Hospital and research laboratories spin blood tubes all day to separate the samples. Many samples spoil when warm, and the layers must settle square to the tube, so that the upper one can be drawn off cleanly. These laboratories need a refrigerated benchtop centrifuge that one person can load, start and clean.

It stands on an ordinary bench among other equipment. Users look down into the chamber to load it, so it must be low. Runs last about 15 minutes. Tubes sometimes break, and their contents must then stay contained until the parts that hold the tubes have been taken out and sterilised. Spills on top must not reach the electrics.

Nobody may reach a turning rotor. A rotor that fails must stay inside. After a power cut, samples must be recoverable with a hand tool. Unequal loading must stop the run.

This is a mid-priced to premium instrument. Cost matters, but comes after safety and service life.

| Need | Target or limit |
|---|---|
| Yearly volume | 800 |
| Tubes | 13 x 75 mm, stoppers to 17 mm wide, 20 g each when full |
| Tubes a run | at least 50 |
| Field at the tube's end | at least 3,500 g |
| Chamber at full speed | 4 °C in a 23 °C room |
| Size, shut | at most 700 wide, 700 deep, 400 mm high |
| Mass, complete | at most 100 kg |
| Supply | 220 to 240 V, 50/60 Hz, standard C13 lead, 10 A |
| Life | 50,000 runs |
| Hand force on the lid | at most 50 N |
| Cleaning | sample-side parts: 121 °C autoclave; chamber: 70% ethanol |
| Safety | IEC 61010-1 and 61010-2-020 |

## Design

**Level layers, and what they cost in force**

An angle rotor is simpler and smaller, but the layers settle aslant in its tubes. The brief wants them square, so the tubes hang in buckets that swing out to level. Four buckets make two opposite pairs that are easy to balance. Each takes 16 tubes, 12 on a radius of 33 mm and 4 on 15.9 mm, which keeps the centres 17 mm apart for the stoppers. That is 64 tubes a run.

The pivots lie 94 mm from the axis and the tubes end at 160 mm. At the full speed of 4,500 rpm (471 rad/s) the field is 471² x 0.160 / 9.81 = 3,620 g. 4,700 rpm would give 3,950 g, but leave the chamber at an estimated 4.5 °C.

Bucket, tube holder and cap weigh about 690 g, and 16 tubes add 320 g. I rate each place at 1,100 g, and rotor and housing for 4,700 rpm (492 rad/s), which leaves 9% in hand on every force. With the centre of mass at about 120 mm, a bucket pulls 1.1 x 492² x 0.120 = 32 kN, or 16 kN on each of its two pins. If it breaks loose it flies at 59 m/s with 1.9 kJ. These two figures shape the rotor and the housing.

**Where the refrigeration goes**

The guard round the chamber is 410 mm across outside, and starts 157 mm behind the front, which leaves room for lock and controls. A compressor 150 mm wide behind it would bring the depth to 717 mm before there is any condenser. Under the bowl, its 170 mm of height would lift the top of the machine to about 402 mm. Both break the limits. Side by side, guard and compressor take 560 of the 622 mm between the walls, so the refrigeration bay sits on the left under a fixed cover.

**A cold bowl inside a strong ring**

One thick bowl could both cool and protect, but at 4 mm it would have four times the metal to chill. I split the jobs. The bowl is 1 mm stainless steel, 182 mm in radius, and clears the buckets by 5.2 mm part-swung and 9.2 mm when level. Round it stands a guard ring of 4 mm S355 steel, welded to the 4 mm base. Its three air arches end 127 mm above the base, below the plane in which the buckets fly. A notch for the suction line does cut 33 mm into its top edge. It reaches down to where the buckets fly, so an angled plate of the same 4 mm steel, 64 mm high, stands outside it, welded to the guard along the notch's rear edge. The rotor turns clockwise, seen from above, so what breaks off and flies through the notch heads for the rear, into the plate's closed corner. The suction line leaves at the open front end, and its loop runs round the plate. The plate overhangs the compressor, which therefore slides in from the front.

Four turns of 8 mm copper tube are soldered to the bowl, and foam fills the space to the guard. A blown-air evaporator would need openings in a chamber that must be wiped clean. The bowl's rim touches neither guard nor deck, so it does not chill the housing. A 150 mm fan drives air through a condenser of 90 fins at 2 mm pitch. It draws part of that air up past the motor, so the gap under the machine must stay free.

**Yoke, pins and buckets**

The yoke is tempered 34CrNiMo6, 32 mm thick, with a yield of 800 MPa. Each 14 mm arm takes 16 kN from either side, 22.6 kN together: 22,600 / (14 x 32) = 50 MPa before bending. The horns round the pin seats are worse, at an estimated 250 MPa.

The buckets are 7075-T6 aluminium, since every gram hung out there loads the pins. They hang by open grooves on 24 mm pins and lift straight off. Pin and groove bear over 7.1 mm, so the pressure is 16,000 / (24 x 7.1) = 94 MPa. Clear polysulfone caps with an O-ring hold in what a broken tube spills, and stand the autoclave.

**A drive that finds its own axis**

50,000 runs of 15 minutes are 12,500 hours, too long for a set of brushes. I take a three-phase induction motor with a bought inverter: 1.2 N m to 4,700 rpm. The yoke sits on a taper of 1 in 5, which centres it. The M8 screw at 7.5 N m gives about 4.7 kN, and the cone then carries about 20 N m by friction, so no cross pin has to be lined up.

Three rubber mounts let motor and rotor settle on their common axis. A microswitch rests against the motor and trips at 0.6 mm of sway. The whole drive stands on a hatch in the floor and drops out without opening the refrigerant circuit.

**A lid that pulls itself shut**

A plain bolt would leave the user to press the lid onto its gasket. Instead a worm gearmotor turns a crank, which swings a hook into a strike on the lid and draws it down. When locked, the crank stands square to the hook's slot, so a pull on the lid puts no torque on the motor. A second controller, not in the model yet, is to give the lock its supply only at standstill, and the drive relay's coil runs through the lock and lid switches. After a power cut, a hex key reaches the worm shaft through a tube in the side wall.

The lid is cast polyurethane round a 5 mm steel plate, which takes hinges, strike and strut. A 400 N gas spring carries it, and stops the lid at 75 degrees, where it is fully extended.

**Making 800 a year**

- Panels, base and sheet brackets are laser-cut and bent, with one inner radius equal to the sheet's thickness. This needs no press tools.
- Lid and cover are cast, because they are large and 800 shots would not repay steel moulds.
- Console, caps, tube holders, keys and knob are injection moulded, with draft and even walls.
- The bowl is spun, which asks for a generous corner: 40 mm.
- Rotor parts are turned and milled. The pin seats are reamed in a jig centred on the cone, and the yoke is balanced.
- Motor, inverter, compressor, fan, lock gearmotor, gas spring, switches, hinges and feet are bought.

**Order of assembly**

1. Weld guard, strut stud, wall lugs and release tube to the base, and the notch plate to the guard; fit feet, slide the compressor in from the front, under the notch plate, and fit inverter and brake resistor.
2. Centre the foamed-in bowl on a mandrel and glue it into the guard.
3. Screw in the drive from below.
4. Fit rear panel, condenser and pipes; braze, charge and lag; fit the boot between bowl and motor.
5. Fit the other electrics and the lower end of the gas spring, then the deck with cover, lock and front seal, then the front with its console.
6. Fit the rotor and buckets, and the lid last. Raise it to pin the unloaded gas spring above the deck.

**Check against the brief**

| Target | Verdict |
|---|---|
| 800 a year | processes chosen to suit; not shown until mould life and suppliers' capacity are worked out |
| 50 tubes, 13 x 75 | met: 64; stoppers of 17 mm just fit, with less than 0.1 mm between them at nominal size; the holder's moulding tolerance is still to be reckoned in |
| 3,500 g | met: 3,620 g at 4,500 rpm |
| Level layers | missed in the tubes towards each bucket's sides: the field points straight out from the axis, so at 33 mm to the side it meets the tube's end atan(33/160) = 12 degrees aslant. The holes must fan out from the axis, which brings the stoppers closer together; as these almost touch already, that takes wider buckets in a larger rotor and bowl. Otherwise the buyer must say what slant is allowed, which isn't asked yet. To be tested: buckets are free to swing 90 degrees, but friction on the pins may hold them up to about 3 degrees short |
| 4 °C at full speed | missed narrowly: estimated 4.5 °C at 4,700 rpm, and about 10 °C in a 35 °C room. Full speed is therefore 4,500 rpm, which cuts the heat of air friction by about 12%; until a run shows that this wins the half degree, I count the target as missed. If it doesn't, coil or compressor must grow |
| 700 x 700 x 400 mm | met: 639 x 627 x 355, over mains switch, knob and hinges |
| 100 kg | estimated 84 to 89 kg with rotor; to be weighed |
| 220 to 240 V, 50/60 Hz, C13 lead, 10 A | lead and current met: C14 inlet; 4.7 A for the drive, 1.6 for the compressor and 0.2 for the fan make 6.5 A. Compressor and fan to be tested at both frequencies |
| 50,000 runs | to be tested: buckets estimated at 100,000; no life worked out yet for lock, gas spring, hinges, motor and compressor |
| Lid force 50 N | to be tested: estimated 30 N |
| Autoclave, ethanol | materials suit; to be tested |
| Broken tubes, spills, imbalance, power cut | provided for; to be tested |
| No reach to a turning rotor | open: lock and switches are drawn, the second controller must be designed, then tested |
| Safety standards | to be tested, above all a rotor failure against guard, notch plate and lock |
| Cost | not costed |

The weak spots are local. I hold the rotor's main sections under a third of yield, but the bucket's groove corner, the edges of the yoke's pin seats and the relief under each pin's head go above that, to keep the rotor compact. No sum here shows that they stay under yield: their peak stresses, press fit included, must be calculated before release, and what fails made thicker. The price is also a spin test before release, and a stated bucket life of 50,000 runs, half the estimate. The controller counts runs and refuses to start once that life is used up. The spin test does not show fatigue, so buckets, yoke and pins must also be cycled from rest to full speed well past that life, and the design cannot be released until the cycling is passed.

design.py (build123d, millimetres) builds the pieces and their assembly, and ends with product, the parts list, where each made piece names the folder of its shop programs. Its other words: bodies: what moves as one, the first standing still; joins: how the copies of a body hold; joints: a tree, each at 0 in the pose drawn; stops: copies that meet at the end of a range; loops: pins that close a linkage; followers: pushed along until they touch; springs: their two ends; order: each copy with the way it comes from, and how far; show: about six seconds of the product at work; along: threaded on before the wire is fixed; bends: pressed aside as the other moves; in_place: wound, tied or threaded where it sits; yearly: how many are made in a year; spec: the ratings, loads, sizes and flows of such a product; harnesses: wires and cables with their ends, holds and runs, cut to length. Part 1 of 4:

FILE: design.py
"""Refrigerated benchtop centrifuge with a four-place swing-out rotor."""
from math import asin, atan2, cos, degrees, dist, hypot, radians, sin, sqrt, tan

from build123d import *


UP, DOWN, LEFT, RIGHT, FRONT, BACK = (0, 0, 1), (0, 0, -1), (-1, 0, 0), (1, 0, 0), (0, -1, 0), (0, 1, 0)
STANDING = (Align.CENTER, Align.CENTER, Align.MIN)
CUT = Mode.SUBTRACT

# Housing; its panels share one origin, on the bench under the middle of the front
WIDTH, DEPTH, HEIGHT = 630, 575, 355
FOOT_H, PLATE, SHEET, SEAM = 15, 4, 2, 0.5
BASE_Z, WALL_X = FOOT_H + PLATE, WIDTH / 2 - PLATE
EDGE_BREAK = 0.3  # brushed onto the cut edges of tub and panels; edge=0 gives them as the laser cuts them
PANEL_W = 2 * (WALL_X - SEAM)
CREASE_Z, SLOPE_RUN, DECK_Z = 207, 111, 316
SLOPE = Plane((0, 0, CREASE_Z), x_dir=RIGHT, z_dir=(0, -1, 1))
CROWN_FROM, CROWN_TO = 117, 255
FEET = [(x, y) for x in (-270, 270) for y in (36, DEPTH - 36)]
VENT_L, VENT_W, VENT_PITCH, VENT_ROW, VENT_Z, VENT_END = 69, 4, 78, 11.5, 84, 304
FRONT_SCREWS = [(x, 131) for x in (-280, -72, 280)]
LAP_SEAL, LAP_SEAL_T, LAP_GAP = (123, 151), 1, 0.8  # up the slope, between front panel and deck
FLANGE, FLANGE_HOLE = 28, 18
FLOOR_SCREWS = [(x, y) for y in (FLANGE_HOLE, DEPTH - FLANGE_HOLE) for x in (-230, -20, 230)]
CLINCH_HOLE, CLINCH_D = {4: 5.4, 5: 6.4}, {4: 7.9, 5: 8.7}
SWITCH_YZ, SWITCH_CUT = (175, 46), (22, 30)
INLET_XZ, INLET_CUT = (262, 62), (27.5, 32)

# Chamber
CX, CY = 88, 362
BOWL_R, BOWL_T, BOWL_H, BOWL_CORNER, BOWL_LIP, BOWL_HOLE = 182, 1, 152, 40, 8, 70
BOWL_RIM, RIM_GAP = 194, 3  # the cold rim ends in the foam, clear of guard ring and deck
BOWL_Z = DECK_Z - SHEET - RIM_GAP - BOWL_H
GASKET_R, GASKET_SQUEEZE, GASKET_LIP_Z = 197, 1.5, 4.3
GUARD_R, GUARD_T, GUARD_SEAM, ARCHES, ARCH_ANGLE, ARCH_H = 201, 4, 0.2, (90, 180, 270), 56, 127
GUARD_H = DECK_Z - SHEET - BASE_Z
NOTCH_AT, NOTCH_ANGLE, NOTCH_H, NOTCH_PLATE_H = 188.5, 9, 33, 64  # lets the suction line out; a plate outside it stops fragments
JACKET_FLOOR, BOOT_H, PROBE_R, PROBE_HOLE = 16, 28, 70, 6.5
ARROW = [(-19, -3), (7, -3), (7, -8), (19, 0), (7, 8), (7, 3), (-19, 3)]  # sense of rotation
ARROW_AT = Pos(CX, CY, DECK_Z) * Rot(0, 0, 211) * Pos(0, 217)  # clockwise, so that fragments fly into the notch plate's corner

# Lid
LID_Z, LID_W, LID_OPEN = 322, 441, 75
LID_PLATE_Z, LID_PLATE_T = LID_Z + 3, 5
COVER_X = (-WALL_X + 1.5, CX - LID_W / 2 - 2)
COVER_SCREWS = [(x, y) for x in (COVER_X[0] + 10, COVER_X[1] - 10) for y in (190, 490)]
WINDOW_D, WINDOW_T, WINDOW_BORE = 30, 3, 20
GATE_FLAT = 0.4  # on the rims of windows and adapters: it keeps the gate's vestige clear of lid and bucket
WINDOW_Z = (HEIGHT - WINDOW_T, LID_Z)  # the inner pane bears on the armour from below
HINGE_Y, HINGE_Z, HINGE_HOLE = DEPTH + 4, LID_Z - 4, 20
HINGES = (CX - 154, CX + 154)
HINGE_SCREWS = [x + side for x in HINGES for side in (-10, 10)]
REAR_SCREWS, REAR_SCREW_Z = (-280, -170), HINGE_Z - HINGE_HOLE
WALL_LUG = (20, 24, 5)
WALL_LUGS = [side * (WALL_X - WALL_LUG[0] / 2) for side in (-1, 1)]
STRUT_X, STRUT_TOP, STRUT_HOLE = WALL_X - 22, (521, 309), 19
STRUT_FOOT = (485, 148)
SERVICE_XZ, SERVICE_D = (276, STRUT_FOOT[1]), 50  # straight behind the clip at the gas spring's foot
STRUT_L = dist(STRUT_TOP, STRUT_FOOT)
STRUT_RAISED = (Pos(0, HINGE_Y, HINGE_Z) * Rot(-LID_OPEN, 0, 0) * Pos(0, STRUT_TOP[0] - HINGE_Y, STRUT_TOP[1] - HINGE_Z)).position
STRUT_STROKE = (STRUT_RAISED - Vector(0, *STRUT_FOOT)).length - STRUT_L
LUG_PLATE, LUG_T, LUG_R, LUG_H = (54, 20, 4), 5.6, 6, LID_Z - STRUT_TOP[1]
STUD_PROFILE = [(8, 0), (8, 18.8), (2.95, 18.8), (2.95, 25.25), (2.5, 25.25), (2.5, 26), (2.95, 26), (2.95, 27.5), (2.45, 28)]

# Lid lock: a crank pin in the slotted tail of a hook
STRIKE_Y, STRIKE_T, STRIKE_W, STRIKE_END, STRIKE_BAR = 138, 4, 20, 290, 6
STRIKE_FOOT, STRIKE_HOLE, STRIKE_ROOT, STRIKE_H = (38, STRIKE_W, 6), 11.5, 1, LID_PLATE_Z - STRIKE_END
STRIKE_SCREWS = [(CX + x, STRIKE_Y) for x in (-STRIKE_HOLE, STRIKE_HOLE)]
LOCK_SCREWS = [(CX - 38, 133), (CX + 24, 133)]
LOCK_Y, HOOK_Y, HOOK_T, HOOK_R = 122, 138, 4, 32
EYE = (8, 12, 2.2)  # width, height, corner
EYE_AT = (HOOK_Y + HOOK_T / 2 - STRIKE_Y, STRIKE_H - STRIKE_BAR - EYE[1] / 2 + 0.1)
CHEEK_Y, ANVIL_Z = HOOK_Y + HOOK_T + 0.4, STRIKE_END - 0.2
HOOK_Z = STRIKE_END + STRIKE_BAR - HOOK_R
CRANK_OFF, CRANK_R, CAM_Y, CAM_T, CAM_R, CAM_LIFT = (32, 16), 7, 127, 7, 14.5, 2
CRANK_X, CRANK_Z = CX + CRANK_OFF[0], HOOK_Z + CRANK_OFF[1]
HOOK_SWING = 2 * degrees(asin(CRANK_R / hypot(*CRANK_OFF)))
SLOT_ANGLE = degrees(atan2(CRANK_OFF[1], CRANK_OFF[0])) - HOOK_SWING / 2
CRANK_PIN = (CRANK_R * sin(radians(SLOT_ANGLE)), -CRANK_R * cos(radians(SLOT_ANGLE)))  # locked at dead centre
UNLOCKED = 180 + HOOK_SWING
GEARBOX_H, GEARBOX_HOLES = 25, [(x, y) for x in (-8, 25) for y in (-9, 9)]
RELEASE_YZ, RELEASE_L = (LOCK_Y - GEARBOX_H / 2, CRANK_Z), 122
POST_PROFILE = [(2.4, -10), (3, -9.4), (3, -1.5), (2.3, -1.5), (2.3, 0), (6, 0), (6, 13.8), (3.97, 13.8), (3.97, 22), (3.47, 23)]
MICRO_T, MICRO_FREE, MICRO_TRAVEL, MICRO_HOLES = 10.3, 2.8, 2.2, [(4.8, -13.1), (-17.4, -2.8)]  # size V3
MICRO_PRESSED = 1.8  # it switches at 1.2
MICRO_IN = MICRO_FREE - MICRO_PRESSED
LID_SWITCH = Plane((CX, LOCK_Y + SHEET + MICRO_T / 2, STRIKE_END - MICRO_IN), x_dir=RIGHT, z_dir=FRONT).location
LOCK_SWITCH = Plane((CRANK_X, LOCK_Y + SHEET + MICRO_T / 2, CRANK_Z - CAM_R - CAM_LIFT - MICRO_IN), x_dir=LEFT, z_dir=BACK).location
LID_SCREWS = [(x, HINGE_Y - HINGE_HOLE) for x in HINGE_SCREWS] + [(STRUT_X, STRUT_TOP[0] + y) for y in (-STRUT_HOLE, STRUT_HOLE)]

# Drive
HATCH_R, HATCH_LAP, HATCH_Z = 116, 18, FOOT_H - PLATE  # the whole drive drops out through the floor
HATCH_SCREWS = PolarLocations(HATCH_R + HATCH_LAP / 2, 6).locations
HATCH_VENT_R, HATCH_VENT_STEP = 80, 10  # the fan draws air up past the motor
HATCH_VENTS = [(350, 9), (110, 9), (230, 5)]  # first angle and count, between the mounts and the imbalance bracket
MOUNT_H, MOUNTS = 20, PolarLocations(95, 3, 90).locations
MOTOR_Z, MOTOR_D, MOTOR_H, NOSE_D, NOSE_H = FOOT_H + MOUNT_H + PLATE, 130, 87, 56, 170
MOTOR_SCREWS, DRIVE_WASHER_T = PolarLocations(52, 3, 90).locations, 0.7
TRIP_PRESSED = 0.6  # the imbalance switch rests on the motor: 0.6 of sway trips it, 1.5 at the rotor
TRIP_R, TRIP_H = MOTOR_D / 2 + MICRO_FREE - TRIP_PRESSED, 100
TRIP_AT, TRIP_SCREWS = Pos(CX, CY - TRIP_R, FOOT_H), [(21, -11), (34, -11)]
TRIP_SWITCH = Plane((0, 0, TRIP_H), x_dir=UP, z_dir=LEFT).location

# Rotor; heights count from the buckets' pivots
PIVOT_Z, PIVOT_R, PLACES, ROTOR_ANGLE = 254, 94, 4, 57
YOKE_TOP, YOKE_UNDER, HUB_END, HUB_D, ARM_W = 16, -16, -42, 48, 14
FORK, HORN_BACK, HORN_TIP, HORN_HEEL = 53, 74, 112, 105
INDEX_W, INDEX_END, INDEX_DEPTH = 4, 18, 0.5  # the mark that points along the first arm
CONE_D, CONE_FROM, CONE_TO, CONE_TAPER = 22, -38, -14, 1 / 5  # drives by friction: 20 N m with the screw at 7.5 N m
SCREW_SEAT, SCREW_WELL, SCREW_HEX = -4, 22, 8
HUB_BORE = [((CONE_D - (z - CONE_FROM) * CONE_TAPER) / 2, z) for z in (HUB_END, CONE_TO + 2)]
SCREW_PROFILE = [(3.2, -22), (4, -21.2), (4, -6), (3.1, -6), (3.1, 0), (8.5, 0), (8.5, 3), (5, 3), (5, 12)]
MAGNETS, MAGNET_D, MAGNET_T = [(0, -17.5), (0, 17.5)], 6, 3  # tell the Hall sensor the speed, and which rotor is on
PIN_D, PIN_HEAD, PIN_SHANK, PIN_TIGHT, PIN_L = 24, 8.2, 16, 0.03, HORN_BACK - FORK  # each carries 16 kN at 4700 rpm with 1100 g a place
PIN_ROOT, PIN_RELIEF = 0.8, 2.5  # radius and width of the relief under the head, where the wheel runs out
PIN_PROFILE = [(PIN_D / 2 - 0.8, -PIN_HEAD), (PIN_D / 2, 0.8 - PIN_HEAD), (PIN_D / 2, 0), (PIN_SHANK / 2 - PIN_ROOT, 0, PIN_ROOT), (PIN_SHANK / 2 - PIN_ROOT, 1.1, PIN_ROOT),
               *[((PIN_SHANK + PIN_TIGHT) / 2, z) for z in (PIN_RELIEF, PIN_L - 1)], (PIN_SHANK / 2 - 0.25, PIN_L)]
BUCKET_D, BUCKET_BORE, BUCKET_END, BUCKET_FLOOR, BUCKET_CORNER, FLOOR_CORNER = 89, 84, -76, -69, 15, 10
COLLAR_D, COLLAR_FLAT, COLLAR_UNDER, COLLAR_TOP, NECK_D, NECK_TOP, NECK_PITCH = 109, FORK - 0.3, -6, 22, 90, 31, 1.5  # a stout collar all round bears on the pins
ORING_BORE, ORING_CORD = 87, 2
GLAND_D, GLAND_BORE, GLAND_Z = 87.3, 90.7, (COLLAR_TOP + 1, COLLAR_TOP + 3.7)  # the neck's groove and the cap's bore squeeze the ring by 15%
BUCKET_PROFILE = [(BUCKET_D / 2, BUCKET_END, BUCKET_CORNER), (BUCKET_D / 2, COLLAR_UNDER - 9), (COLLAR_D / 2, COLLAR_UNDER), (COLLAR_D / 2, COLLAR_TOP - 5),
                  (COLLAR_D / 2 - 3, COLLAR_TOP), (NECK_D / 2, COLLAR_TOP), (NECK_D / 2, GLAND_Z[0]), *[(GLAND_D / 2, z) for z in GLAND_Z], (NECK_D / 2, GLAND_Z[1]),
                  (NECK_D / 2, NECK_TOP - 0.8), (NECK_D / 2 - 0.8, NECK_TOP), (BUCKET_BORE / 2, NECK_TOP), (BUCKET_BORE / 2, BUCKET_FLOOR, FLOOR_CORNER)]
GROOVE_W, GROOVE_FLOOR, GROOVE_CORNER = PIN_D + 0.1, FORK - PIN_HEAD - 0.2, 1
CAP_R, CAP_WALL, CAP_TOP, CAP_HEX, CAP_RIBS = 57, 2.2, 59, 17, 36
CAP_THREAD = GLAND_Z[1]  # below it, the seal's bore
CAP_RIB = [(46.5, COLLAR_TOP), (48.8, COLLAR_TOP), (48.5, 32, 4), (43, 39, 10), (37, 43), (37, 40)]
ADAPTER_D, ADAPTER_H, ADAPTER_TAPER, ADAPTER_FLOOR, STEM_H = 83.6, 62, 0.6, 3, 118
TUBE_HOLE, TUBE_END = (13.2, 14), 6.3  # floor, mouth and round seat of the hole for 13 x 75 blood tubes
TUBE_RINGS = [(33, 12, 0), (15.9, 4, 30)]  # radius, count, first angle
ADAPTER_CORES = [(11.5, 0, 1, 0), (7.6, 7.9, 4, 75), (12.4, 20.3, 4, 75), (5.8, 25.3, 4, 15), (5.8, 25.3, 4, 45), (9, ADAPTER_D / 2 - 1, 12, 15)]  # from below, for even walls
ADAPTER_DIMPLES = [(32, 12, 15), (24.5, 4, 30)]  # likewise, between the round seats

# Refrigeration
PIPE_D, PIPE_WALL, LINE_D, LINE_WALL, PIPE_BEND, SOCKET = 8, 0.9, 6, 1, 18, 8
COIL_R, COIL_Z, COIL_PITCH, COIL_TURNS, COIL_INLET_Z = BOWL_R + BOWL_T + PIPE_D / 2, 207, 22, 4, 85
COIL_LEAD = 12  # straight tube at each end of the coil, for the bender's clamp
COIL_END = PIPE_BEND + COIL_LEAD
COIL_INLET = (CX - COIL_R, CY + COIL_END)
COMPRESSOR, STUB_X, STUB_Z = (-222, 280), 22, 215
STUB_Y = CY - COIL_END
SUCTION = (COIL_INLET[0] - PIPE_BEND, STUB_Y, COIL_Z + COIL_TURNS * COIL_PITCH)  # where the line leaves the foam
LOOP_LEAD, LOOP_ARM, LAGGING_D = 16, 110, 26  # a lagged loop lets the compressor rock
COMPRESSOR_FEET, COMPRESSOR_SLEEVE = [(x, y) for x in (-55, 55) for y in (-95, 95)], 18
FIN_X, FIN_Y, FIN_W, FIN_T, FIN_PITCH, FINS = -281, 551, 40, 0.2, 2, 90
FIN_L, FIN_HOLE, EXPANDED_D = (FINS - 1) * FIN_PITCH + FIN_T, PIPE_D + 0.1, PIPE_D + 0.15
ROW_PITCH, ROWS, CONDENSER_Z = 30, 8, 159
ROW_Z = [CONDENSER_Z + (i - (ROWS - 1) / 2) * ROW_PITCH for i in range(ROWS)]
CONDENSER_X, TUBE_END_X = FIN_X + FIN_L / 2, FIN_X + FIN_L + 14
SHROUD_Y, SHROUD_HALF, SHROUD_H = 508, FIN_L / 2 + SHEET / 2 + 0.4, ROWS * ROW_PITCH + 6
SHROUD_SCREWS = [(x, z) for x in (-SHROUD_HALF - 13, SHROUD_HALF + 13) for z in (-90, 90)]
FAN_W, FAN_T, FAN_HOLES = 150, 50, [(x, y) for x in (-64, 64) for y in (-64, 64)]
CAPILLARY_D, CAPILLARY_R, CAPILLARY_PITCH, CAPILLARY_WRAP, CAPILLARY_RUN, DRIER_L = 2, 20, 2.8, 8 * 360, 12, 70
CAPILLARY_WALL = 0.5  # its bore meters the refrigerant
DRIER = (COIL_INLET[0] - CAPILLARY_PITCH * CAPILLARY_WRAP / 360, COIL_INLET[1] + 2 * CAPILLARY_R + CAPILLARY_RUN, COIL_INLET_Z)
ELBOW, U_TURN = ("BEND", 90, PIPE_BEND, 0), ("BEND", 180, ROW_PITCH / 2, 0)
SUCTION_LOOP = [("FEED", LOOP_LEAD), ELBOW, ("FEED", LOOP_ARM), ("TURN", 180), ELBOW, ("FEED", SUCTION[0] - LOOP_LEAD - 3 * PIPE_BEND - COMPRESSOR[0] - STUB_X),
                ELBOW, ("FEED", LOOP_ARM), ("TURN", 90), ELBOW]
SUCTION_DROP = SUCTION[2] - PIPE_BEND - STUB_Z
# Bent tubes: heading, side of the first bend, moves, diameter, wall
EVAPORATOR = (UP, FRONT, [("FEED", COIL_Z - PIPE_BEND - COIL_INLET_Z), ELBOW, ("FEED", COIL_LEAD), ("TURN", 90),
                          ("BEND", 360 * COIL_TURNS, COIL_R, COIL_PITCH), ("FEED", COIL_LEAD), ("TURN", 180), ELBOW,
                          ("TURN", 180), *SUCTION_LOOP, ("FEED", SUCTION_DROP + SOCKET)], PIPE_D, PIPE_WALL)
CAPILLARY = (DOWN, FRONT, [("FEED", 36), ("BEND", CAPILLARY_WRAP, CAPILLARY_R, CAPILLARY_PITCH), ("FEED", 8), ("TURN", 180), ("BEND", 90, CAPILLARY_R, 0),
                           ("FEED", CAPILLARY_RUN), ("BEND", 90, CAPILLARY_R, 0), ("FEED", 44)], CAPILLARY_D, CAPILLARY_WALL)
HAIRPIN = (RIGHT, BACK, [("FEED", FIN_L + 20), U_TURN, ("FEED", FIN_L + 20)], PIPE_D, PIPE_WALL)
RETURN_BEND = (RIGHT, BACK, [("FEED", 14), U_TURN, ("FEED", 14)], LINE_D, LINE_WALL)
DISCHARGE_PATH = [(COMPRESSOR[0] - STUB_X, STUB_Y, STUB_Z - SOCKET)] + [(x, y, ROW_Z[-1]) for x, y in (
    (COMPRESSOR[0] - STUB_X, STUB_Y), (COMPRESSOR[0] - STUB_X, SHROUD_Y - 8), (-68, SHROUD_Y - 8), (-68, FIN_Y), (TUBE_END_X - SOCKET, FIN_Y))]
LIQUID_PATH = [(TUBE_END_X - SOCKET, FIN_Y, ROW_Z[0]), (-54, FIN_Y, ROW_Z[0]), (-54, FIN_Y, 200), (*DRIER[:2], 200), (*DRIER[:2], DRIER[2] + DRIER_L - SOCKET)]

# Console: x across, y up the slope from the crease, z out of the slope
CONSOLE_X, CONSOLE_W, CONSOLE_TOP, CONSOLE_FOOT, CONSOLE_FACE, CONSOLE_WALL = 137, 262, 92, 57, 6, 2.5
CONSOLE = SLOPE.location * Pos(CONSOLE_X, 0)
UPRIGHT = Rot(-45, 0, 0)  # the housing's axes, as seen from the console
BOW_EDGE, BOW, DOT_D, DOTS, DOT_PITCH = 6, 32, 3, 23, 11
DOT_PLACES = [(p.position.X, p.position.Y + VENT_Z - CREASE_Z) for p in GridLocations(DOT_PITCH, VENT_ROW, DOTS, 4)]
BOW_R = ((CONSOLE_W / 2) ** 2 + (BOW - BOW_EDGE) ** 2) / (2 * (BOW - BOW_EDGE))
FASCIA, FASCIA_T = (224, 80, 0, -31), 0.5  # width, top, lower corners, lowest point
PANE, PANE_T = (126, 57, 14, 4), 1
DISPLAY_Y, DISPLAY_VIEW = 36, (114, 33)
KEYS, KEY_D, KEY_FLANGE, KEY_TRAVEL, TACT_H = [(-84, 35), (84, 47), (84, 23)], 12, 1.2, 0.3, 7
KEY_Z = CONSOLE_FACE - CONSOLE_WALL - 0.4  # with play, so that the console never holds a key down
KNOB_PUSH = 0.5
KNOB_Y, KNOB_Z, KNOB_D, KNOB_H = -30, 7, 27, 13
DOME_Z, DOME_D, DOME_T, DOME_RISE, DOME_PRELOAD = 1, 10, 0.1, 0.3, 0.05  # the encoder's push switch
DOME_CROWN = DOME_Z + DOME_RISE - DOME_PRELOAD
DETENTS, STAR_R, STAR_ROOT, STAR_Z = 20, 4, 3.7, (2.5, 5.7)  # the notched wheel on the encoder's shaft
LEAF_X, LEAF_SPAN, LEAF_L, LEAF_W, LEAF_T, LEAF_NOSE = 4.4, 11, 12, 3, 0.15, 0.9  # its detent springs
CONSOLE_BOSSES = [(x, y) for x in (-116, 116) for y in (16, 78)]
BOARD_BOSSES = [(side * x, y) for side in (-1, 1) for x, y in ((84, 61), (84, 10), (16, -18))]
BOARD_T, BOARD_Z = 1.6, -8.5
CONTROL_OUTLINE = [(-98, 2, 2), (-30, 2), (-23, -5), (-23, -41, 2), (23, -41, 2), (23, -5), (30, 2), (98, 2, 2), (98, 80, 2), (-98, 80, 2)]

# Electrics on the base
POWER_AT, POWER_SIZE, STANDOFF_H = (175, 85), (130, 90), 10
POWER_HOLES = [(x, y) for x in (-60, 60) for y in (-40, 40)]
POWER_SOCKETS = {"J1": (38, 32), "J2": (6, 32), "J3": (-25, 32), "J4": (-45, 32), "J5": (-45, -38)}  # pin 1 of each
CONTROL_SOCKETS = {"J1": (50, 70), "J2": (18, 70), "J3": (-30, 70), "J4": (-64, 70)}
INVERTER_AT, INVERTER_HOLES = (-70, 80), [(-66, -26), (66, 26)]
RESISTOR_AT, RESISTOR_HOLES = (-245, 85), [(-44, -12), (44, 12)]
EARTH_SCREWS = [(215, 535), (55, 35), (-230, 130), (22, 105), (268, 495), (-262, 140)]
PANEL_STUDS, STUD_FLANGE = [(22, 17), (292, DEPTH - 17), (-262, 140)], 1  # earth the front panel, the rear panel and the deck
DRAINS = [COIL_INLET, SUCTION[:2], (CX, STRIKE_Y), (STRUT_X, STRUT_FOOT[0])]  # in the floor, under both cold lines and the slots of the deck
TOOTHED_T = 0.5  # toothed washers bite through the paint, and earth tub and panels
LUG_Z = BASE_Z + TOOTHED_T
INLET_TABS = {"L": (-7, -6), "N": (7, -6), "PE": (0, 9)}
SWITCH_TABS = [{"L": (x, 8), "N": (x, -8)} for x in (5.5, -5.5)]
ROCKER_SWING, TRUNNION_D, TRUNNION_END = 16, 2, 9.5
POLES = (-4.5, 4.5)  # each pole of the mains switch has a sprung plunger in a sleeve of the rocker
SLEEVES = [Pos(x, 0) * Rot(180 - ROCKER_SWING / 2, 0, 0) for x in POLES]
SLEEVE_D, SLEEVE_L, PLUNGER_D, PLUNGER_REACH = 5, 12, 3, 13  # from the pivot to the sleeve's end and to the middle of the round nose
SPRING_SEAT, SPRING_D, SPRING_WIRE, SPRING_L = 0.5, 2.9, 0.35, 7.5  # fitted; 11 long when free, with 10 active coils
BLADE_L, BLADE_W, BLADE_T, BLADE_SLOPE = 8, 5, 0.5, radians(20)
NOSE_AT = (SLEEVES[0] * Pos(0, 0, PLUNGER_REACH)).position
BLADE_Z = NOSE_AT.Z - (PLUNGER_D + BLADE_T) / 2 / cos(BLADE_SLOPE) - (BLADE_L / 2 + NOSE_AT.Y) * tan(BLADE_SLOPE)
MICRO_TABS = {"NC": (-24.2, -4), "NO": (-24.2, -12), "COM": (-17, -19.5)}
TIES = [("Tub-1", (WALL_X, 440, 56), LEFT, BACK), ("Tub-1", (WALL_X, 298, 56), LEFT, BACK), ("Tub-1", (50, 138, BASE_Z), UP, RIGHT),
        ("Tub-1", (-90, 138, BASE_Z), UP, RIGHT), ("Tub-1", (-140, 260, BASE_Z), UP, BACK), ("Tub-1", (-140, 402, BASE_Z), UP, BACK),
        ("Tub-1", (CX, 200, BASE_Z), UP, BACK), ("Guard ring-1", (CX, CY - GUARD_R - GUARD_T, BASE_Z + ARCH_H + 11), FRONT, UP),
        ("Tub-1", (98, 85, BASE_Z), UP, RIGHT), ("Tub-1", (62, 185, BASE_Z), UP, BACK), ("Tub-1", (-WALL_X, 140, 166), RIGHT, UP),
        ("Lock bracket-1", (CX - 20, LOCK_Y, 255), FRONT, RIGHT),
        ("Imbalance bracket-1", (CX + MICRO_T / 2 + SHEET, CY - TRIP_R - 12, 72), RIGHT, UP)]  # what each tie mount sticks to, where, its face and the way of the wires

# Folded sheets: the plane of the section, the middle line in it, the thickness (also the inner bend radius)
MID = SHEET / 2
TUB_FOLD = (Plane.XZ.offset(-DEPTH / 2), [(side * (WALL_X + PLATE / 2), z) for side, z in (
    (-1, HEIGHT), (-1, BASE_Z - PLATE / 2), (1, BASE_Z - PLATE / 2), (1, HEIGHT))], PLATE)
FRONT_FOLD = (Plane.YZ, [(FLANGE, BASE_Z + MID), (MID, BASE_Z + MID)] + [(y, CREASE_Z + y - MID * sqrt(2)) for y in (MID, SLOPE_RUN + 2)], SHEET)
DECK_FOLD = (Plane.YZ, [(z - CREASE_Z + (3 * MID + LAP_GAP) * sqrt(2), z) for z in (290, DECK_Z - MID)] + [(DEPTH - 3 * MID, z) for z in (DECK_Z - MID, 287)], SHEET)
REAR_FOLD = (Plane.YZ, [(DEPTH - FLANGE, BASE_Z + MID), (DEPTH - MID, BASE_Z + MID), (DEPTH - MID, DECK_Z - SHEET)], SHEET)
SHROUD_FOLD = (Plane.XY, [(side * (SHROUD_HALF + x), y) for side in (-1, 1) for x, y in (
    (0, MID), (0, DEPTH - SHEET - MID - SHROUD_Y), (21, DEPTH - SHEET - MID - SHROUD_Y))[::side]], SHEET)
LOCK_FOLD = (Plane.YZ.offset(CX + 10), [(LOCK_Y + MID, 240), (LOCK_Y + MID, DECK_Z - 3 * MID), (146, DECK_Z - 3 * MID)], SHEET)
TRIP_FOLD = (Plane.XZ.offset(11), [(42, MID), (MICRO_T / 2 + MID, MID), (MICRO_T / 2 + MID, TRIP_H + 10)], SHEET)
NOTCH_FOLD = (Plane.XY.offset(GUARD_H - SHEET - NOTCH_PLATE_H / 2), [(-GUARD_R, -10), (-264, -10), (-264, -112)], GUARD_T)  # from the guard's axis; between the legs of the suction loop
CHEEK_FOLD = (Plane.YZ.offset(CX - 7), [(CHEEK_Y + MID, HOOK_Z - 12), (CHEEK_Y + MID, DECK_Z - 5 * MID), (LOCK_Y + 3.8, DECK_Z - 5 * MID)], SHEET)


def facing(at, way, x=None):
    """The place at a point whose z axis points a given way."""
    return Plane(at, x_dir=x, z_dir=way).location


def shifted(at, points):
    return [(at[0] + x, at[1] + y) for x, y in points]


def block(x, y, z):
    """A box between three pairs of limits."""
    return Solid.make_box(x[1] - x[0], y[1] - y[0], z[1] - z[0], Plane((x[0], y[0], z[0])))


def rods(d, z0, z1, points=((0, 0),), plane=Plane.XY, d1=None):
    """Cylinders, or cones from d to d1, that stand square to a plane at points of it."""
    seats = [Plane(plane.from_local_coords((x, y, z0)), plane.x_dir, plane.z_dir) for x, y, *_ in points]
    return [Solid.make_cone(d / 2, d1 / 2, z1 - z0, s) if d1 else Solid.make_cylinder(d / 2, z1 - z0, s) for s in seats]


def ring_of(places):
    return [tuple(place.position) for place in places]


def rounded(points):
    """A face from corners (x, y) or (x, y, radius)."""
    face = Face(Wire.make_polygon([p[:2] for p in points]))
    for x, y, radius in (p for p in points if len(p) == 3):
        face = face.fillet_2d(radius, [face.vertices().sort_by_distance((x, y, 0))[0]])
    return face if face.normal_at().Z > 0 else -face


def turned(profile, solid=False):
    """A profile of (r, z) corners revolved about z; solid closes it on the axis."""
    with BuildPart() as body:
        with BuildSketch(Plane.XZ):
            add(rounded([(0, profile[0][1]), *profile, (0, profile[-1][1])] if solid else profile))
        revolve()
    return body.part


def folded(plane, line, t, width):
    """A strip of sheet, folded along its middle line."""
    with BuildLine() as middle:
        FilletPolyline(*line, radius=1.5 * t)
    halves = [Face(middle.wire().offset_2d(t / 2, side=side)) for side in (Side.LEFT, Side.RIGHT)]
    with BuildPart() as strip:
        with BuildSketch(plane):
            add([half if half.normal_at().Z > 0 else -half for half in halves])
        extrude(amount=width / 2, both=True)
    return strip.part


def piped(corners):
    """A refrigerant line through a list of corners."""
    path = FilletPolyline(*corners, radius=PIPE_BEND).wire()
    with BuildPart() as tube:
        with BuildSketch(Plane(path @ 0, z_dir=path % 0)):
            Circle(LINE_D / 2)
            Circle(LINE_D / 2 - LINE_WALL, mode=CUT)
        sweep(path=path)
    return tube.part


def bent(heading, toward, moves, d, wall):
    """A tube from the origin, by the bender's moves: FEED length, TURN angle, BEND angle, radius, pitch."""
    here = Plane((0, 0, 0), x_dir=toward, z_dir=heading).location
    outer, inner = Wire.make_circle(d / 2), Wire.make_circle(d / 2 - wall)
    faces = [here * Face(outer, [inner])]
    for word, amount, *more in moves:
        if word == "TURN":
            here *= Rot(0, 0, amount)
        elif word == "FEED":
            faces += [here * Face.extrude(ring.edge(), (0, 0, amount)) for ring in (outer, inner)]
            here *= Pos(0, 0, amount)
        else:
            r, pitch = more
            for _ in range(amount // 90):
                if pitch:
                    quarter = Plane((r, 0, 0), x_dir=LEFT, z_dir=BACK) * Edge.make_helix(pitch, pitch / 4, r)
                    faces += [here * Solid.sweep(Face(ring), quarter, is_frenet=True).faces().sort_by(SortBy.AREA)[-1] for ring in (outer, inner)]
                else:
                    faces += [here * Face.revolve(ring.edge(), 90, Axis((r, 0, 0), BACK)) for ring in (outer, inner)]
                here *= Pos(r, pitch / 4, r) * Rot(0, 90, 0)
    return Solid(Shell(faces + [here * Face(outer, [inner])]))


def silhouette():
    """The housing's side view, across its whole width."""
    nose = (CROWN_FROM, CREASE_Z + CROWN_FROM)
    with BuildPart() as body:
        with BuildSketch(Plane.YZ):
            with BuildLine():
                Polyline(nose, (0, CREASE_Z), (0, 0), (DEPTH, 0), (DEPTH, HEIGHT), (CROWN_TO, HEIGHT))
                TangentArc((CROWN_TO, HEIGHT), nose, tangent=(-1, 0))
            make_face()
        extrude(amount=WIDTH, both=True)
    return body.part


def corner_reliefs():
    """Where the panels' foot flanges clear the bends of the tub."""
    return [block(x, (0, DEPTH), (0, BASE_Z + 2 * SHEET)) for x in ((-WALL_X, PLATE + SEAM - WALL_X), (WALL_X - PLATE - SEAM, WALL_X))]


def cut_edges(sheet, t, above=0):
    """Where the cut faces of a sheet t thick meet its two sides, above a height."""
    across = sheet.edges().filter_by(lambda e: abs(e.length - t) < 0.001)
    return [e for face in sheet.faces() if any(e in across for e in face.edges()) for e in face.edges() if e not in across and e.center().Z > above]


# ---- Housing

def make_tub(edge=EDGE_BREAK):
    """Base and both sides, bent from one plate."""
    with BuildPart() as tub:
        add(folded(*TUB_FOLD, DEPTH))
        add(silhouette(), mode=Mode.INTERSECT)
        if edge:
            chamfer(cut_edges(tub, PLATE), edge)
        bolted = shifted(COMPRESSOR, COMPRESSOR_FEET)
        tapped = {5: ring_of(Pos(CX, CY) * p for p in HATCH_SCREWS), 4: shifted(INVERTER_AT, INVERTER_HOLES) + shifted(RESISTOR_AT, RESISTOR_HOLES) + EARTH_SCREWS,
                  3: shifted(POWER_AT, POWER_HOLES)}
        for d, points in (*tapped.items(), (4.5, FLOOR_SCREWS), (6.6, bolted + DRAINS), (9, FEET), (2 * HATCH_R, [(CX, CY)])):
            add(rods(d, 0, BASE_Z, points), mode=CUT)
        with BuildSketch(Plane.YZ.offset(WALL_X)):
            with Locations(SWITCH_YZ):
                Rectangle(*SWITCH_CUT)
            with Locations(RELEASE_YZ):
                Circle(5.05)
        extrude(amount=PLATE, mode=CUT)
    return tub.part


def make_front_panel(edge=EDGE_BREAK):
    with BuildPart() as panel:
        add(folded(*FRONT_FOLD, PANEL_W))
        add(corner_reliefs(), mode=CUT)
        with BuildSketch(Plane.XZ):
            for x, columns, length in ((VENT_L / 2 + 1.5 * VENT_PITCH - VENT_END, 4, VENT_L), (CONSOLE_X, 3, VENT_L), (VENT_END - 15, 1, 30)):
                with Locations((x, VENT_Z)), GridLocations(VENT_PITCH, VENT_ROW, columns, 4):
                    SlotOverall(length, VENT_W)
        extrude(amount=-SHEET, mode=CUT)
        add(CONSOLE * block((-102, 102), (0, 84), (-5, 1)), mode=CUT)  # opening for the control board
        add(block((CONSOLE_X - 102, CONSOLE_X + 102), (0, 5), (CREASE_Z - 24, CREASE_Z)), mode=CUT)
        if edge:
            chamfer(cut_edges(panel, SHEET, BASE_Z + 3 * SHEET), edge)  # the foot flange lies inside
        add(rods(4.5, -SHEET, 0, FRONT_SCREWS, SLOPE), mode=CUT)
        add(rods(7, -SHEET, 0, CONSOLE_BOSSES, Plane(CONSOLE)), mode=CUT)  # ISO 273 coarse, for the moulding's scatter
        add(rods(CLINCH_HOLE[4], BASE_Z, BASE_Z + SHEET, FLOOR_SCREWS[:3]), mode=CUT)
    return panel.part


def make_rear_panel(edge=EDGE_BREAK):
    wall = Plane.XZ.offset(-DEPTH)
    with BuildPart() as panel:
        add(folded(*REAR_FOLD, PANEL_W))
        add(corner_reliefs(), mode=CUT)
        with BuildSketch(wall):
            with Locations((CONDENSER_X, CONDENSER_Z)), GridLocations(VENT_PITCH, 8, 2, 28):
                SlotOverall(VENT_L, VENT_W)
        extrude(amount=SHEET, mode=CUT)
        if edge:
            chamfer(cut_edges(panel, SHEET, BASE_Z + 3 * SHEET), edge)  # the foot flange lies inside
        with BuildSketch(wall):
            with Locations(INLET_XZ):
                Rectangle(*INLET_CUT)
            with Locations(SERVICE_XZ):
                Circle(SERVICE_D / 2)
        extrude(amount=SHEET, mode=CUT)
        add(rods(5.5, 0, SHEET, [(x, REAR_SCREW_Z) for x in (*HINGE_SCREWS, *REAR_SCREWS, *WALL_LUGS)], wall), mode=CUT)
        add(rods(4.5, 0, SHEET, shifted((CONDENSER_X, CONDENSER_Z), SHROUD_SCREWS), wall), mode=CUT)
        add(rods(CLINCH_HOLE[4], BASE_Z, BASE_Z + SHEET, FLOOR_SCREWS[3:]), mode=CUT)
    return panel.part


def make_deck():
    with BuildPart() as deck:
        add(folded(*DECK_FOLD, PANEL_W))
        with BuildSketch(Plane.XY.offset(DECK_Z)):
            with Locations((CX, CY)):
                Circle(BOWL_R)
            with Locations((CX, STRIKE_Y)):
                RectangleRounded(13, STRIKE_W + 5, 2)
            with Locations((STRUT_X, STRUT_TOP[0] + 2)):
                RectangleRounded(19, 52, 7)
            with Locations(LOCK_SCREWS):
                Circle(5.5 / 2)
            with Locations(COVER_SCREWS):  # ISO 273 coarse, for the casting's scatter
                Circle(4.8 / 2)
        extrude(amount=-SHEET, mode=CUT)
        with BuildSketch(ARROW_AT):
            arrow = Polygon(*ARROW, align=None, mode=Mode.PRIVATE)
            offset(arrow, 0.15, kind=Kind.INTERSECTION, mode=Mode.ADD)
            offset(arrow, -0.15, kind=Kind.INTERSECTION, mode=CUT)
        extrude(amount=-0.3, mode=CUT)
        add(rods(CLINCH_HOLE[4], -3 * SHEET, 0, FRONT_SCREWS, SLOPE), mode=CUT)
        add(rods(CLINCH_HOLE[5], 0, 2 * SHEET, [(x, REAR_SCREW_Z) for x in (*HINGE_SCREWS, *REAR_SCREWS)], Plane.XZ.offset(-DEPTH)), mode=CUT)
        add(rods(5.5, 0, 2 * SHEET, [(x, REAR_SCREW_Z) for x in WALL_LUGS], Plane.XZ.offset(-DEPTH)), mode=CUT)
    return deck.part


def make_front_seal():
    """Keeps what is spilt on the deck out of the lap above the electrics."""
    with BuildPart() as seal:
        add(block((-WALL_X, WALL_X), LAP_SEAL, (0, LAP_SEAL_T)))
        add(rods(4.5, 0, LAP_SEAL_T, FRONT_SCREWS), mode=CUT)
    return seal.part


def crowned(x, z):
    """A slab with the housing's crown, from height z up."""
    with BuildPart() as slab:
        add(block(x, (CROWN_FROM, DEPTH), (z, HEIGHT)))
        add(silhouette(), mode=Mode.INTERSECT)
        fillet([e for e in slab.edges() if e.bounding_box().min.Z > LID_Z + 1 and e.bounding_box().size.X < 1], 1.5)
    return slab.part


def make_cover():
    with BuildPart() as cover:
        add(crowned(COVER_X, DECK_Z))
        with BuildSketch(Plane.XY.offset(DECK_Z)):
            with Locations((sum(COVER_X) / 2, 375)):
                RectangleRounded(COVER_X[1] - COVER_X[0] - 40, 370, 15)
        extrude(amount=26, taper=3, mode=CUT)
        add(rods(5, DECK_Z, DECK_Z + 8, COVER_SCREWS), mode=CUT)
    return cover.part


def make_wall_lug():
    """Ties deck and rear panel, and with them the hinges, to a side wall."""
    with BuildPart() as lug:
        Box(*WALL_LUG, align=STANDING)
        Hole(5 / 2)
    return lug.part


def make_release_tube():
    """Guides a hex key from the side wall to the lock motor's shaft."""
    return turned([(4, 0), (5, 0), (5, RELEASE_L), (4, RELEASE_L)])


# ---- Lid

def make_lid():
    with BuildPart() as lid:
        add(crowned((CX - LID_W / 2, CX + LID_W / 2), LID_Z))
        with BuildPart():  # the grip, in line with the console
            with BuildSketch(Plane.XZ.offset(4 - CROWN_FROM)):
                with Locations((CONSOLE_X, LID_Z + 17.5 - 560)):
                    Circle(560)
            extrude(amount=125, dir=(0, 1, 0.12))
            add(block((-WALL_X, WALL_X - 5), (0, DEPTH), (LID_Z, HEIGHT)), mode=Mode.INTERSECT)
        add(rods(1320, -CROWN_FROM - 9, 0, [(CONSOLE_X, LID_Z + 12.5 - 660)], Plane.XZ), mode=CUT)  # room for the fingers
        add(rods(WINDOW_BORE, LID_Z, HEIGHT, [(CX, CY)]), mode=CUT)
        for z in WINDOW_Z:
            add(rods(WINDOW_D + 0.4, z, z + WINDOW_T, [(CX, CY)]), mode=CUT)
        add(Pos(0, 0, LID_PLATE_Z) * make_lid_plate(), mode=CUT)
        add(rods(5.5, LID_Z, LID_PLATE_Z, LID_SCREWS), mode=CUT)
        add(rods(5, LID_PLATE_Z, LID_PLATE_Z + 7, LID_SCREWS + STRIKE_SCREWS), mode=CUT)
        add(Pos(CX, STRIKE_Y) * block(*[(-size / 2 - SEAM, size / 2 + SEAM) for size in STRIKE_FOOT[:2]], (LID_Z, LID_PLATE_Z)), mode=CUT)  # the strike's seat
    return lid.part


def make_lid_plate():
    """Armour, cast into the lid; hinges, strut and strike are screwed to it."""
    half = [(45, STRIKE_Y - 10.5, 3), (45, 160, 5), (LID_W / 2 - 8, 160, 10), (LID_W / 2 - 8, DEPTH - 6, 10)]
    with BuildPart() as plate:
        with BuildSketch():
            add(rounded([(CX + side * x, y, r) for side in (1, -1) for x, y, r in half[::side]]))
            with Locations((CX, CY)):
                Circle(WINDOW_BORE / 2, mode=CUT)
                with PolarLocations(150, 8):  # the resin keys through these
                    Circle(8, mode=CUT)
            with Locations(LID_SCREWS + STRIKE_SCREWS):
                Circle(5 / 2, mode=CUT)
        extrude(amount=LID_PLATE_T)
    return plate.part


def make_window():
    with BuildPart() as window:
        Cylinder(WINDOW_D / 2, WINDOW_T, align=STANDING)
        split(bisect_by=Plane.YZ.offset(WINDOW_D / 2 - GATE_FLAT), keep=Keep.BOTTOM)
    return window.part


def lug_outline():
    with BuildSketch() as lug:
        with BuildLine():
            Polyline((LUG_R, LUG_H), (LUG_R, 0), (-LUG_R, 0), (-LUG_R, LUG_H))
            ThreePointArc((-LUG_R, LUG_H), (0, LUG_H + LUG_R), (LUG_R, LUG_H))
        make_face()
    return lug.face()


def make_strut_bracket():
    with BuildPart() as bracket:
        with BuildSketch():
            RectangleRounded(*LUG_PLATE[:2], 2)
        extrude(amount=LUG_PLATE[2])
        extrude(Plane.XZ * lug_outline(), LUG_T / 2, both=True)
        add(rods(6.1, -LUG_T, LUG_T, [(0, LUG_H)], Plane.XZ), mode=CUT)
        with Locations((-STRUT_HOLE, 0, LUG_PLATE[2]), (STRUT_HOLE, 0, LUG_PLATE[2])):
            CounterSinkHole(5.5 / 2, 11.2 / 2, counter_sink_angle=90)
    return bracket.part


def make_strut_stud():
    return turned(STUD_PROFILE, solid=True)


# ---- Lid lock

def make_strike():
    """A tee, so that the hook's pull runs between its two screws."""
    with BuildPart() as strike:
        Box(*STRIKE_FOOT, align=STANDING)
        Box(STRIKE_T, STRIKE_W, STRIKE_H, align=STANDING)
        fillet(strike.edges().filter_by(Axis.Y).sort_by_distance((0, 0, STRIKE_FOOT[2]))[:2], STRIKE_ROOT)
        with BuildSketch(Plane.YZ):
            with Locations(EYE_AT):
                RectangleRounded(*EYE)
        extrude(amount=STRIKE_T, both=True, mode=CUT)
        with Locations([(x, 0, STRIKE_FOOT[2]) for x in (-STRIKE_HOLE, STRIKE_HOLE)]):
            CounterSinkHole(5.5 / 2, 11.2 / 2, counter_sink_angle=90)
    return strike.part


def make_lock_bracket():
    wall = Plane.XZ.offset(-LOCK_Y - SHEET)
    switch_holes = [(p.X, p.Z) for p in ((s * Pos(*h)).position for s in (LID_SWITCH, LOCK_SWITCH) for h in MICRO_HOLES)]
    with BuildPart() as bracket:
        add(folded(*LOCK_FOLD, 118))
        add(block((CX - 8, CX + 8), (LOCK_Y, 150), (DECK_Z - 9, DECK_Z)), mode=CUT)
        add(rods(5.5, ANVIL_Z, DECK_Z, LOCK_SCREWS), mode=CUT)
        for d, points in ((11, [(CRANK_X, CRANK_Z)]), (3.4, shifted((CRANK_X, CRANK_Z), GEARBOX_HOLES)), (6.2, [(CX, HOOK_Z)])):
            add(rods(d, 0, SHEET, points, wall), mode=CUT)
        with BuildSketch(wall):  # both switches are set in slots
            with Locations(switch_holes):
                SlotOverall(5.2, 3.2, rotation=90)
        extrude(amount=SHEET, mode=CUT)
    return bracket.part


def make_lock_cheek():
    """Carries the free end of the hook's post. The floor of its notch stops the strike before the lid switch bottoms."""
    with BuildPart() as cheek:
        add(folded(*CHEEK_FOLD, 84))
        add(block((CX - 6, CX + 6), (LOCK_Y, 150), (ANVIL_Z, DECK_Z)), mode=CUT)
        add(rods(CLINCH_HOLE[5], ANVIL_Z, DECK_Z, LOCK_SCREWS) + rods(8.3, -SHEET, 0, [(CX, HOOK_Z)], Plane.XZ.offset(-CHEEK_Y)), mode=CUT)
    return cheek.part


def make_hook():
    """Its ramp draws the strike down; the lid's pull then runs straight through the pivot."""
    reach = hypot(*CRANK_OFF)
    with BuildPart() as hook:
        with BuildSketch():
            add(rounded([(0, 0), (-8, 17, 6), (-8, HOOK_R, 2), (1.5, HOOK_R), (8, HOOK_R + 2.5, 1), (8, HOOK_R + 7, 2), (-19, HOOK_R + 7, 8), (-19, 12, 10), (-7, -4)]))
            Circle(9)
            with Locations(Rot(0, 0, SLOT_ANGLE)):
                with Locations(((reach + CRANK_R) / 2, 0)):
                    SlotCenterToCenter(reach + CRANK_R + 2, 12)
                with Locations((reach, 0)):
                    SlotCenterToCenter(2 * CRANK_R + 1, 4.3, mode=CUT)
            Circle(4, mode=CUT)
        extrude(amount=HOOK_T)
    return hook.part


def make_hook_post():
    return turned(POST_PROFILE, solid=True)


def cam_outline():
    """A round with one lobe, which trips the lock switch at dead centre."""
    lobe_r = 8
    off = CAM_R + CAM_LIFT - lobe_r
    down = (CAM_R - lobe_r) / off
    out = sqrt(1 - down ** 2)
    with BuildSketch() as cam:
        with BuildLine():
            back = ThreePointArc((CAM_R * out, -CAM_R * down), (0, CAM_R), (-CAM_R * out, -CAM_R * down))
            lobe = ThreePointArc((-lobe_r * out, -off - lobe_r * down), (0, -off - lobe_r), (lobe_r * out, -off - lobe_r * down))
            Line(back @ 1, lobe @ 0)
            Line(lobe @ 1, back @ 0)
        make_face()
    return cam.face()


def make_crank():
    with BuildPart() as crank:
        extrude(cam_outline(), CAM_T, dir=UP)
        add(rods(6, 0, CAM_T) + rods(3.97, 0, CAM_T, [CRANK_PIN]), mode=CUT)
        add(rods(3, -CAM_R, 0, [(0, CAM_T / 2)], Plane.XZ), mode=CUT)  # set screw, with thread locker, on the shaft's flat
    return crank.part


# ---- Chamber

def make_guard_ring():
    with BuildPart() as guard:
        arches = [(a, ARCH_ANGLE, 0, ARCH_H, CUT) for a in ARCHES]
        for middle, angle, z, h, mode in ((180, 360 - GUARD_SEAM, 0, GUARD_H, Mode.ADD), *arches, (NOTCH_AT, NOTCH_ANGLE, GUARD_H - NOTCH_H, NOTCH_H, CUT)):
            with BuildSketch(Plane.XZ.rotated((0, 0, middle - angle / 2))):
                with Locations((GUARD_R, z)):
                    Rectangle(GUARD_T, h, align=Align.MIN)
            revolve(revolution_arc=angle, mode=mode)
    return guard.part

def make_notch_plate():
    """Stops what flies through the guard's notch; the suction line leaves at its open front end."""
    with BuildPart() as plate:
        add(folded(*NOTCH_FOLD, NOTCH_PLATE_H))
        add(rods(2 * (GUARD_R + GUARD_T), 0, GUARD_H), mode=CUT)
    return plate.part


def make_bowl():
    rim, t = BOWL_RIM, BOWL_T
    return turned([(BOWL_HOLE / 2, 0), (BOWL_R, 0, BOWL_CORNER), (BOWL_R, BOWL_H, BOWL_LIP), (rim, BOWL_H), (rim, BOWL_H - t),
                   (BOWL_R + t, BOWL_H - t, BOWL_LIP - t), (BOWL_R + t, -t, BOWL_CORNER + t), (BOWL_HOLE / 2, -t)]) - rods(PROBE_HOLE, -t, 0, [(0, -PROBE_R)])


def coil_room():
    """What the evaporator and its solder fillets take up in the foam."""
    r, z = PIPE_D / 2, COIL_Z - BOWL_Z
    top = z + COIL_TURNS * COIL_PITCH
    section = Pos(-COIL_R, 0, z) * (Plane.XZ * rounded([(r + 1, -r), (r + 1, r), (-r, r, r - 1), (-r, -r, r - 1)]))
    half = Solid.sweep(section, Rot(0, 0, 180) * Edge.make_helix(COIL_PITCH, COIL_PITCH / 2, COIL_R, (0, 0, z)), is_frenet=True)
    turns = [Pos(0, 0, i * COIL_PITCH / 2) * Rot(0, 0, 180 * i) * half for i in range(2 * COIL_TURNS)]
    leads = [Solid.extrude(section, (0, COIL_LEAD, 0)), Solid.extrude(Pos(0, 0, top - z) * section, (0, -COIL_LEAD, 0))]
    elbows = [Solid.revolve(Face(Wire.make_circle(r, Plane((-COIL_R, y, h), z_dir=BACK))), 90, axis) for y, h, axis in (
        (COIL_LEAD, z, Axis((0, COIL_LEAD, z - PIPE_BEND), LEFT)), (-COIL_LEAD, top, Axis((-COIL_R - PIPE_BEND, -COIL_LEAD, 0), DOWN)))]
    return turns + leads + elbows + rods(PIPE_D, -BOWL_T - JACKET_FLOOR, z - PIPE_BEND, [(-COIL_R, COIL_END)])


def jacket_form():
    """The foam's outside, widest where the suction line leaves it."""
    t, lip, under, top, out = BOWL_T, BOWL_R + BOWL_LIP, -BOWL_T - JACKET_FLOOR, BOWL_H + RIM_GAP, SUCTION[2] - BOWL_Z
    with BuildPart() as form:
        add(turned([(BOWL_HOLE / 2, -t), (BOWL_R + t, -t, BOWL_CORNER + t), (BOWL_R + t, BOWL_H - t, BOWL_LIP - t), (BOWL_RIM, BOWL_H - t), (BOWL_RIM, BOWL_H),
                    (lip, BOWL_H), (lip, top), (GUARD_R - 0.25, top), (GUARD_R - 0.05, out), (GUARD_R - 1.5, under, 3), (BOWL_HOLE / 2 + 0.3, under)]))
        with BuildSketch(Plane.XY.offset(out)):  # meets the lagging
            with Locations((SUCTION[0] - CX, -COIL_END)):
                Rectangle(10, LAGGING_D, align=(Align.MIN, Align.CENTER))
        extrude(amount=LAGGING_D / 2, both=True, taper=1)
        add(rods(PROBE_HOLE + 0.6, under, -t, [(0, -PROBE_R)], d1=PROBE_HOLE), mode=CUT)
    return form.part


def make_jacket():
    """Closed-cell polyurethane, foamed onto bowl and evaporator, so that no air reaches them."""
    with BuildPart() as jacket:
        add(jacket_form())
        for room in coil_room():
            add(room, mode=CUT)
    return jacket.part


def make_gasket():
    """Snaps round the deck's edge. Its ridged lip bends under the lid, its root stops the lid, and its skirt seals in the bowl."""
    root, top = LID_Z - DECK_Z - 0.3, LID_Z - DECK_Z + GASKET_SQUEEZE
    ridges = [(GASKET_R - 1.5 - 3.5 * i - r, top - 0.8 * i - z) for i in range(3) for r, z in ((0, 0.8), (0.7, 0), (1.5, 0), (2.4, 1.3))]
    return turned([(BOWL_R, 0), (BOWL_R + 4, 0), (BOWL_R + 4.5, 2), (GASKET_R, GASKET_LIP_Z), (GASKET_R - 0.2, top - 0.8, 1), *ridges, (BOWL_R + 3, root), (BOWL_R - 5, root, 5), (BOWL_R - 5, -12),
                   (BOWL_R - 2, -24), (BOWL_R + 0.4, -24), (BOWL_R + 0.5, -6), (BOWL_R + 2, -3), (BOWL_R + 2, -SHEET), (BOWL_R, -SHEET)])


def make_boot():
    """Seals the bowl's floor to the motor's nose, which sways in its loose sleeve; it holds the temperature probe."""
    r, sleeve, rim = NOSE_D / 2 - 0.3, NOSE_D / 2 + 4.5, PROBE_R + 10
    with BuildPart() as boot:
        add(turned([(sleeve, 0, 3), (rim, 0), (rim, 2.5, 1), (sleeve + 2, 2.5, 1), (sleeve + 1.5, 15), (r + 2.5, 18.5), (r + 2.5, BOOT_H), (r, BOOT_H), (r, 18), (sleeve - 0.5, 14)]))
        add(rods(4.4, 0, 3, [(0, -PROBE_R)]), mode=CUT)
    return boot.part


def make_hatch():
    """Carries the drive and the imbalance switch, and lets their cooling air in."""
    with BuildPart() as hatch:
        Cylinder(HATCH_R + HATCH_LAP, PLATE, align=STANDING)
        for d, points in ((5.5, ring_of(HATCH_SCREWS)), (6.6, ring_of(MOUNTS)), (4, shifted((0, -TRIP_R), TRIP_SCREWS))):
            add(rods(d, 0, PLATE, points), mode=CUT)
        with BuildSketch():
            for first, count in HATCH_VENTS:
                with PolarLocations(HATCH_VENT_R, count, first, count * HATCH_VENT_STEP):
                    SlotOverall(VENT_L, VENT_W)
        extrude(amount=PLATE, mode=CUT)
    return hatch.part


def make_motor_plate():
    with BuildPart() as plate:
        with BuildSketch() as outline:
            RegularPolygon(128, 3, rotation=90)
            fillet(outline.vertices(), 16)
        extrude(amount=PLATE)
        add(rods(6.6, 0, PLATE, ring_of(MOUNTS + MOTOR_SCREWS)) + rods(50, 0, PLATE), mode=CUT)
    return plate.part


def make_trip_bracket():
    """Slots in its foot set the switch; its edge stops the motor before the plunger bottoms."""
    with BuildPart() as bracket:
        add(folded(*TRIP_FOLD, 24))
        add(rods(3.2, -10, 0, MICRO_HOLES, Plane(TRIP_SWITCH)), mode=CUT)
        with BuildSketch():
            with Locations(TRIP_SCREWS):
                SlotOverall(8.3, 4.3, rotation=90)
        extrude(amount=SHEET, mode=CUT)
    return bracket.part


# ---- Rotor

def yoke_outline():
    """Four forked arms round four bays; the first bay opens along x."""
    root = ARM_W / sqrt(2)
    side = [(FORK + root, FORK, 25), (HORN_TIP, FORK, 3), (HORN_HEEL, HORN_BACK, 3)]
    bay = [(x, -y, r) for x, y, r in side[::-1]] + [(root, 0, 38)] + side + [(HORN_BACK, HORN_BACK, 10)]
    return rounded([(*tuple(Vector(x, y).rotate(Axis.Z, 360 / PLACES * i))[:2], r) for i in range(PLACES) for x, y, r in bay])
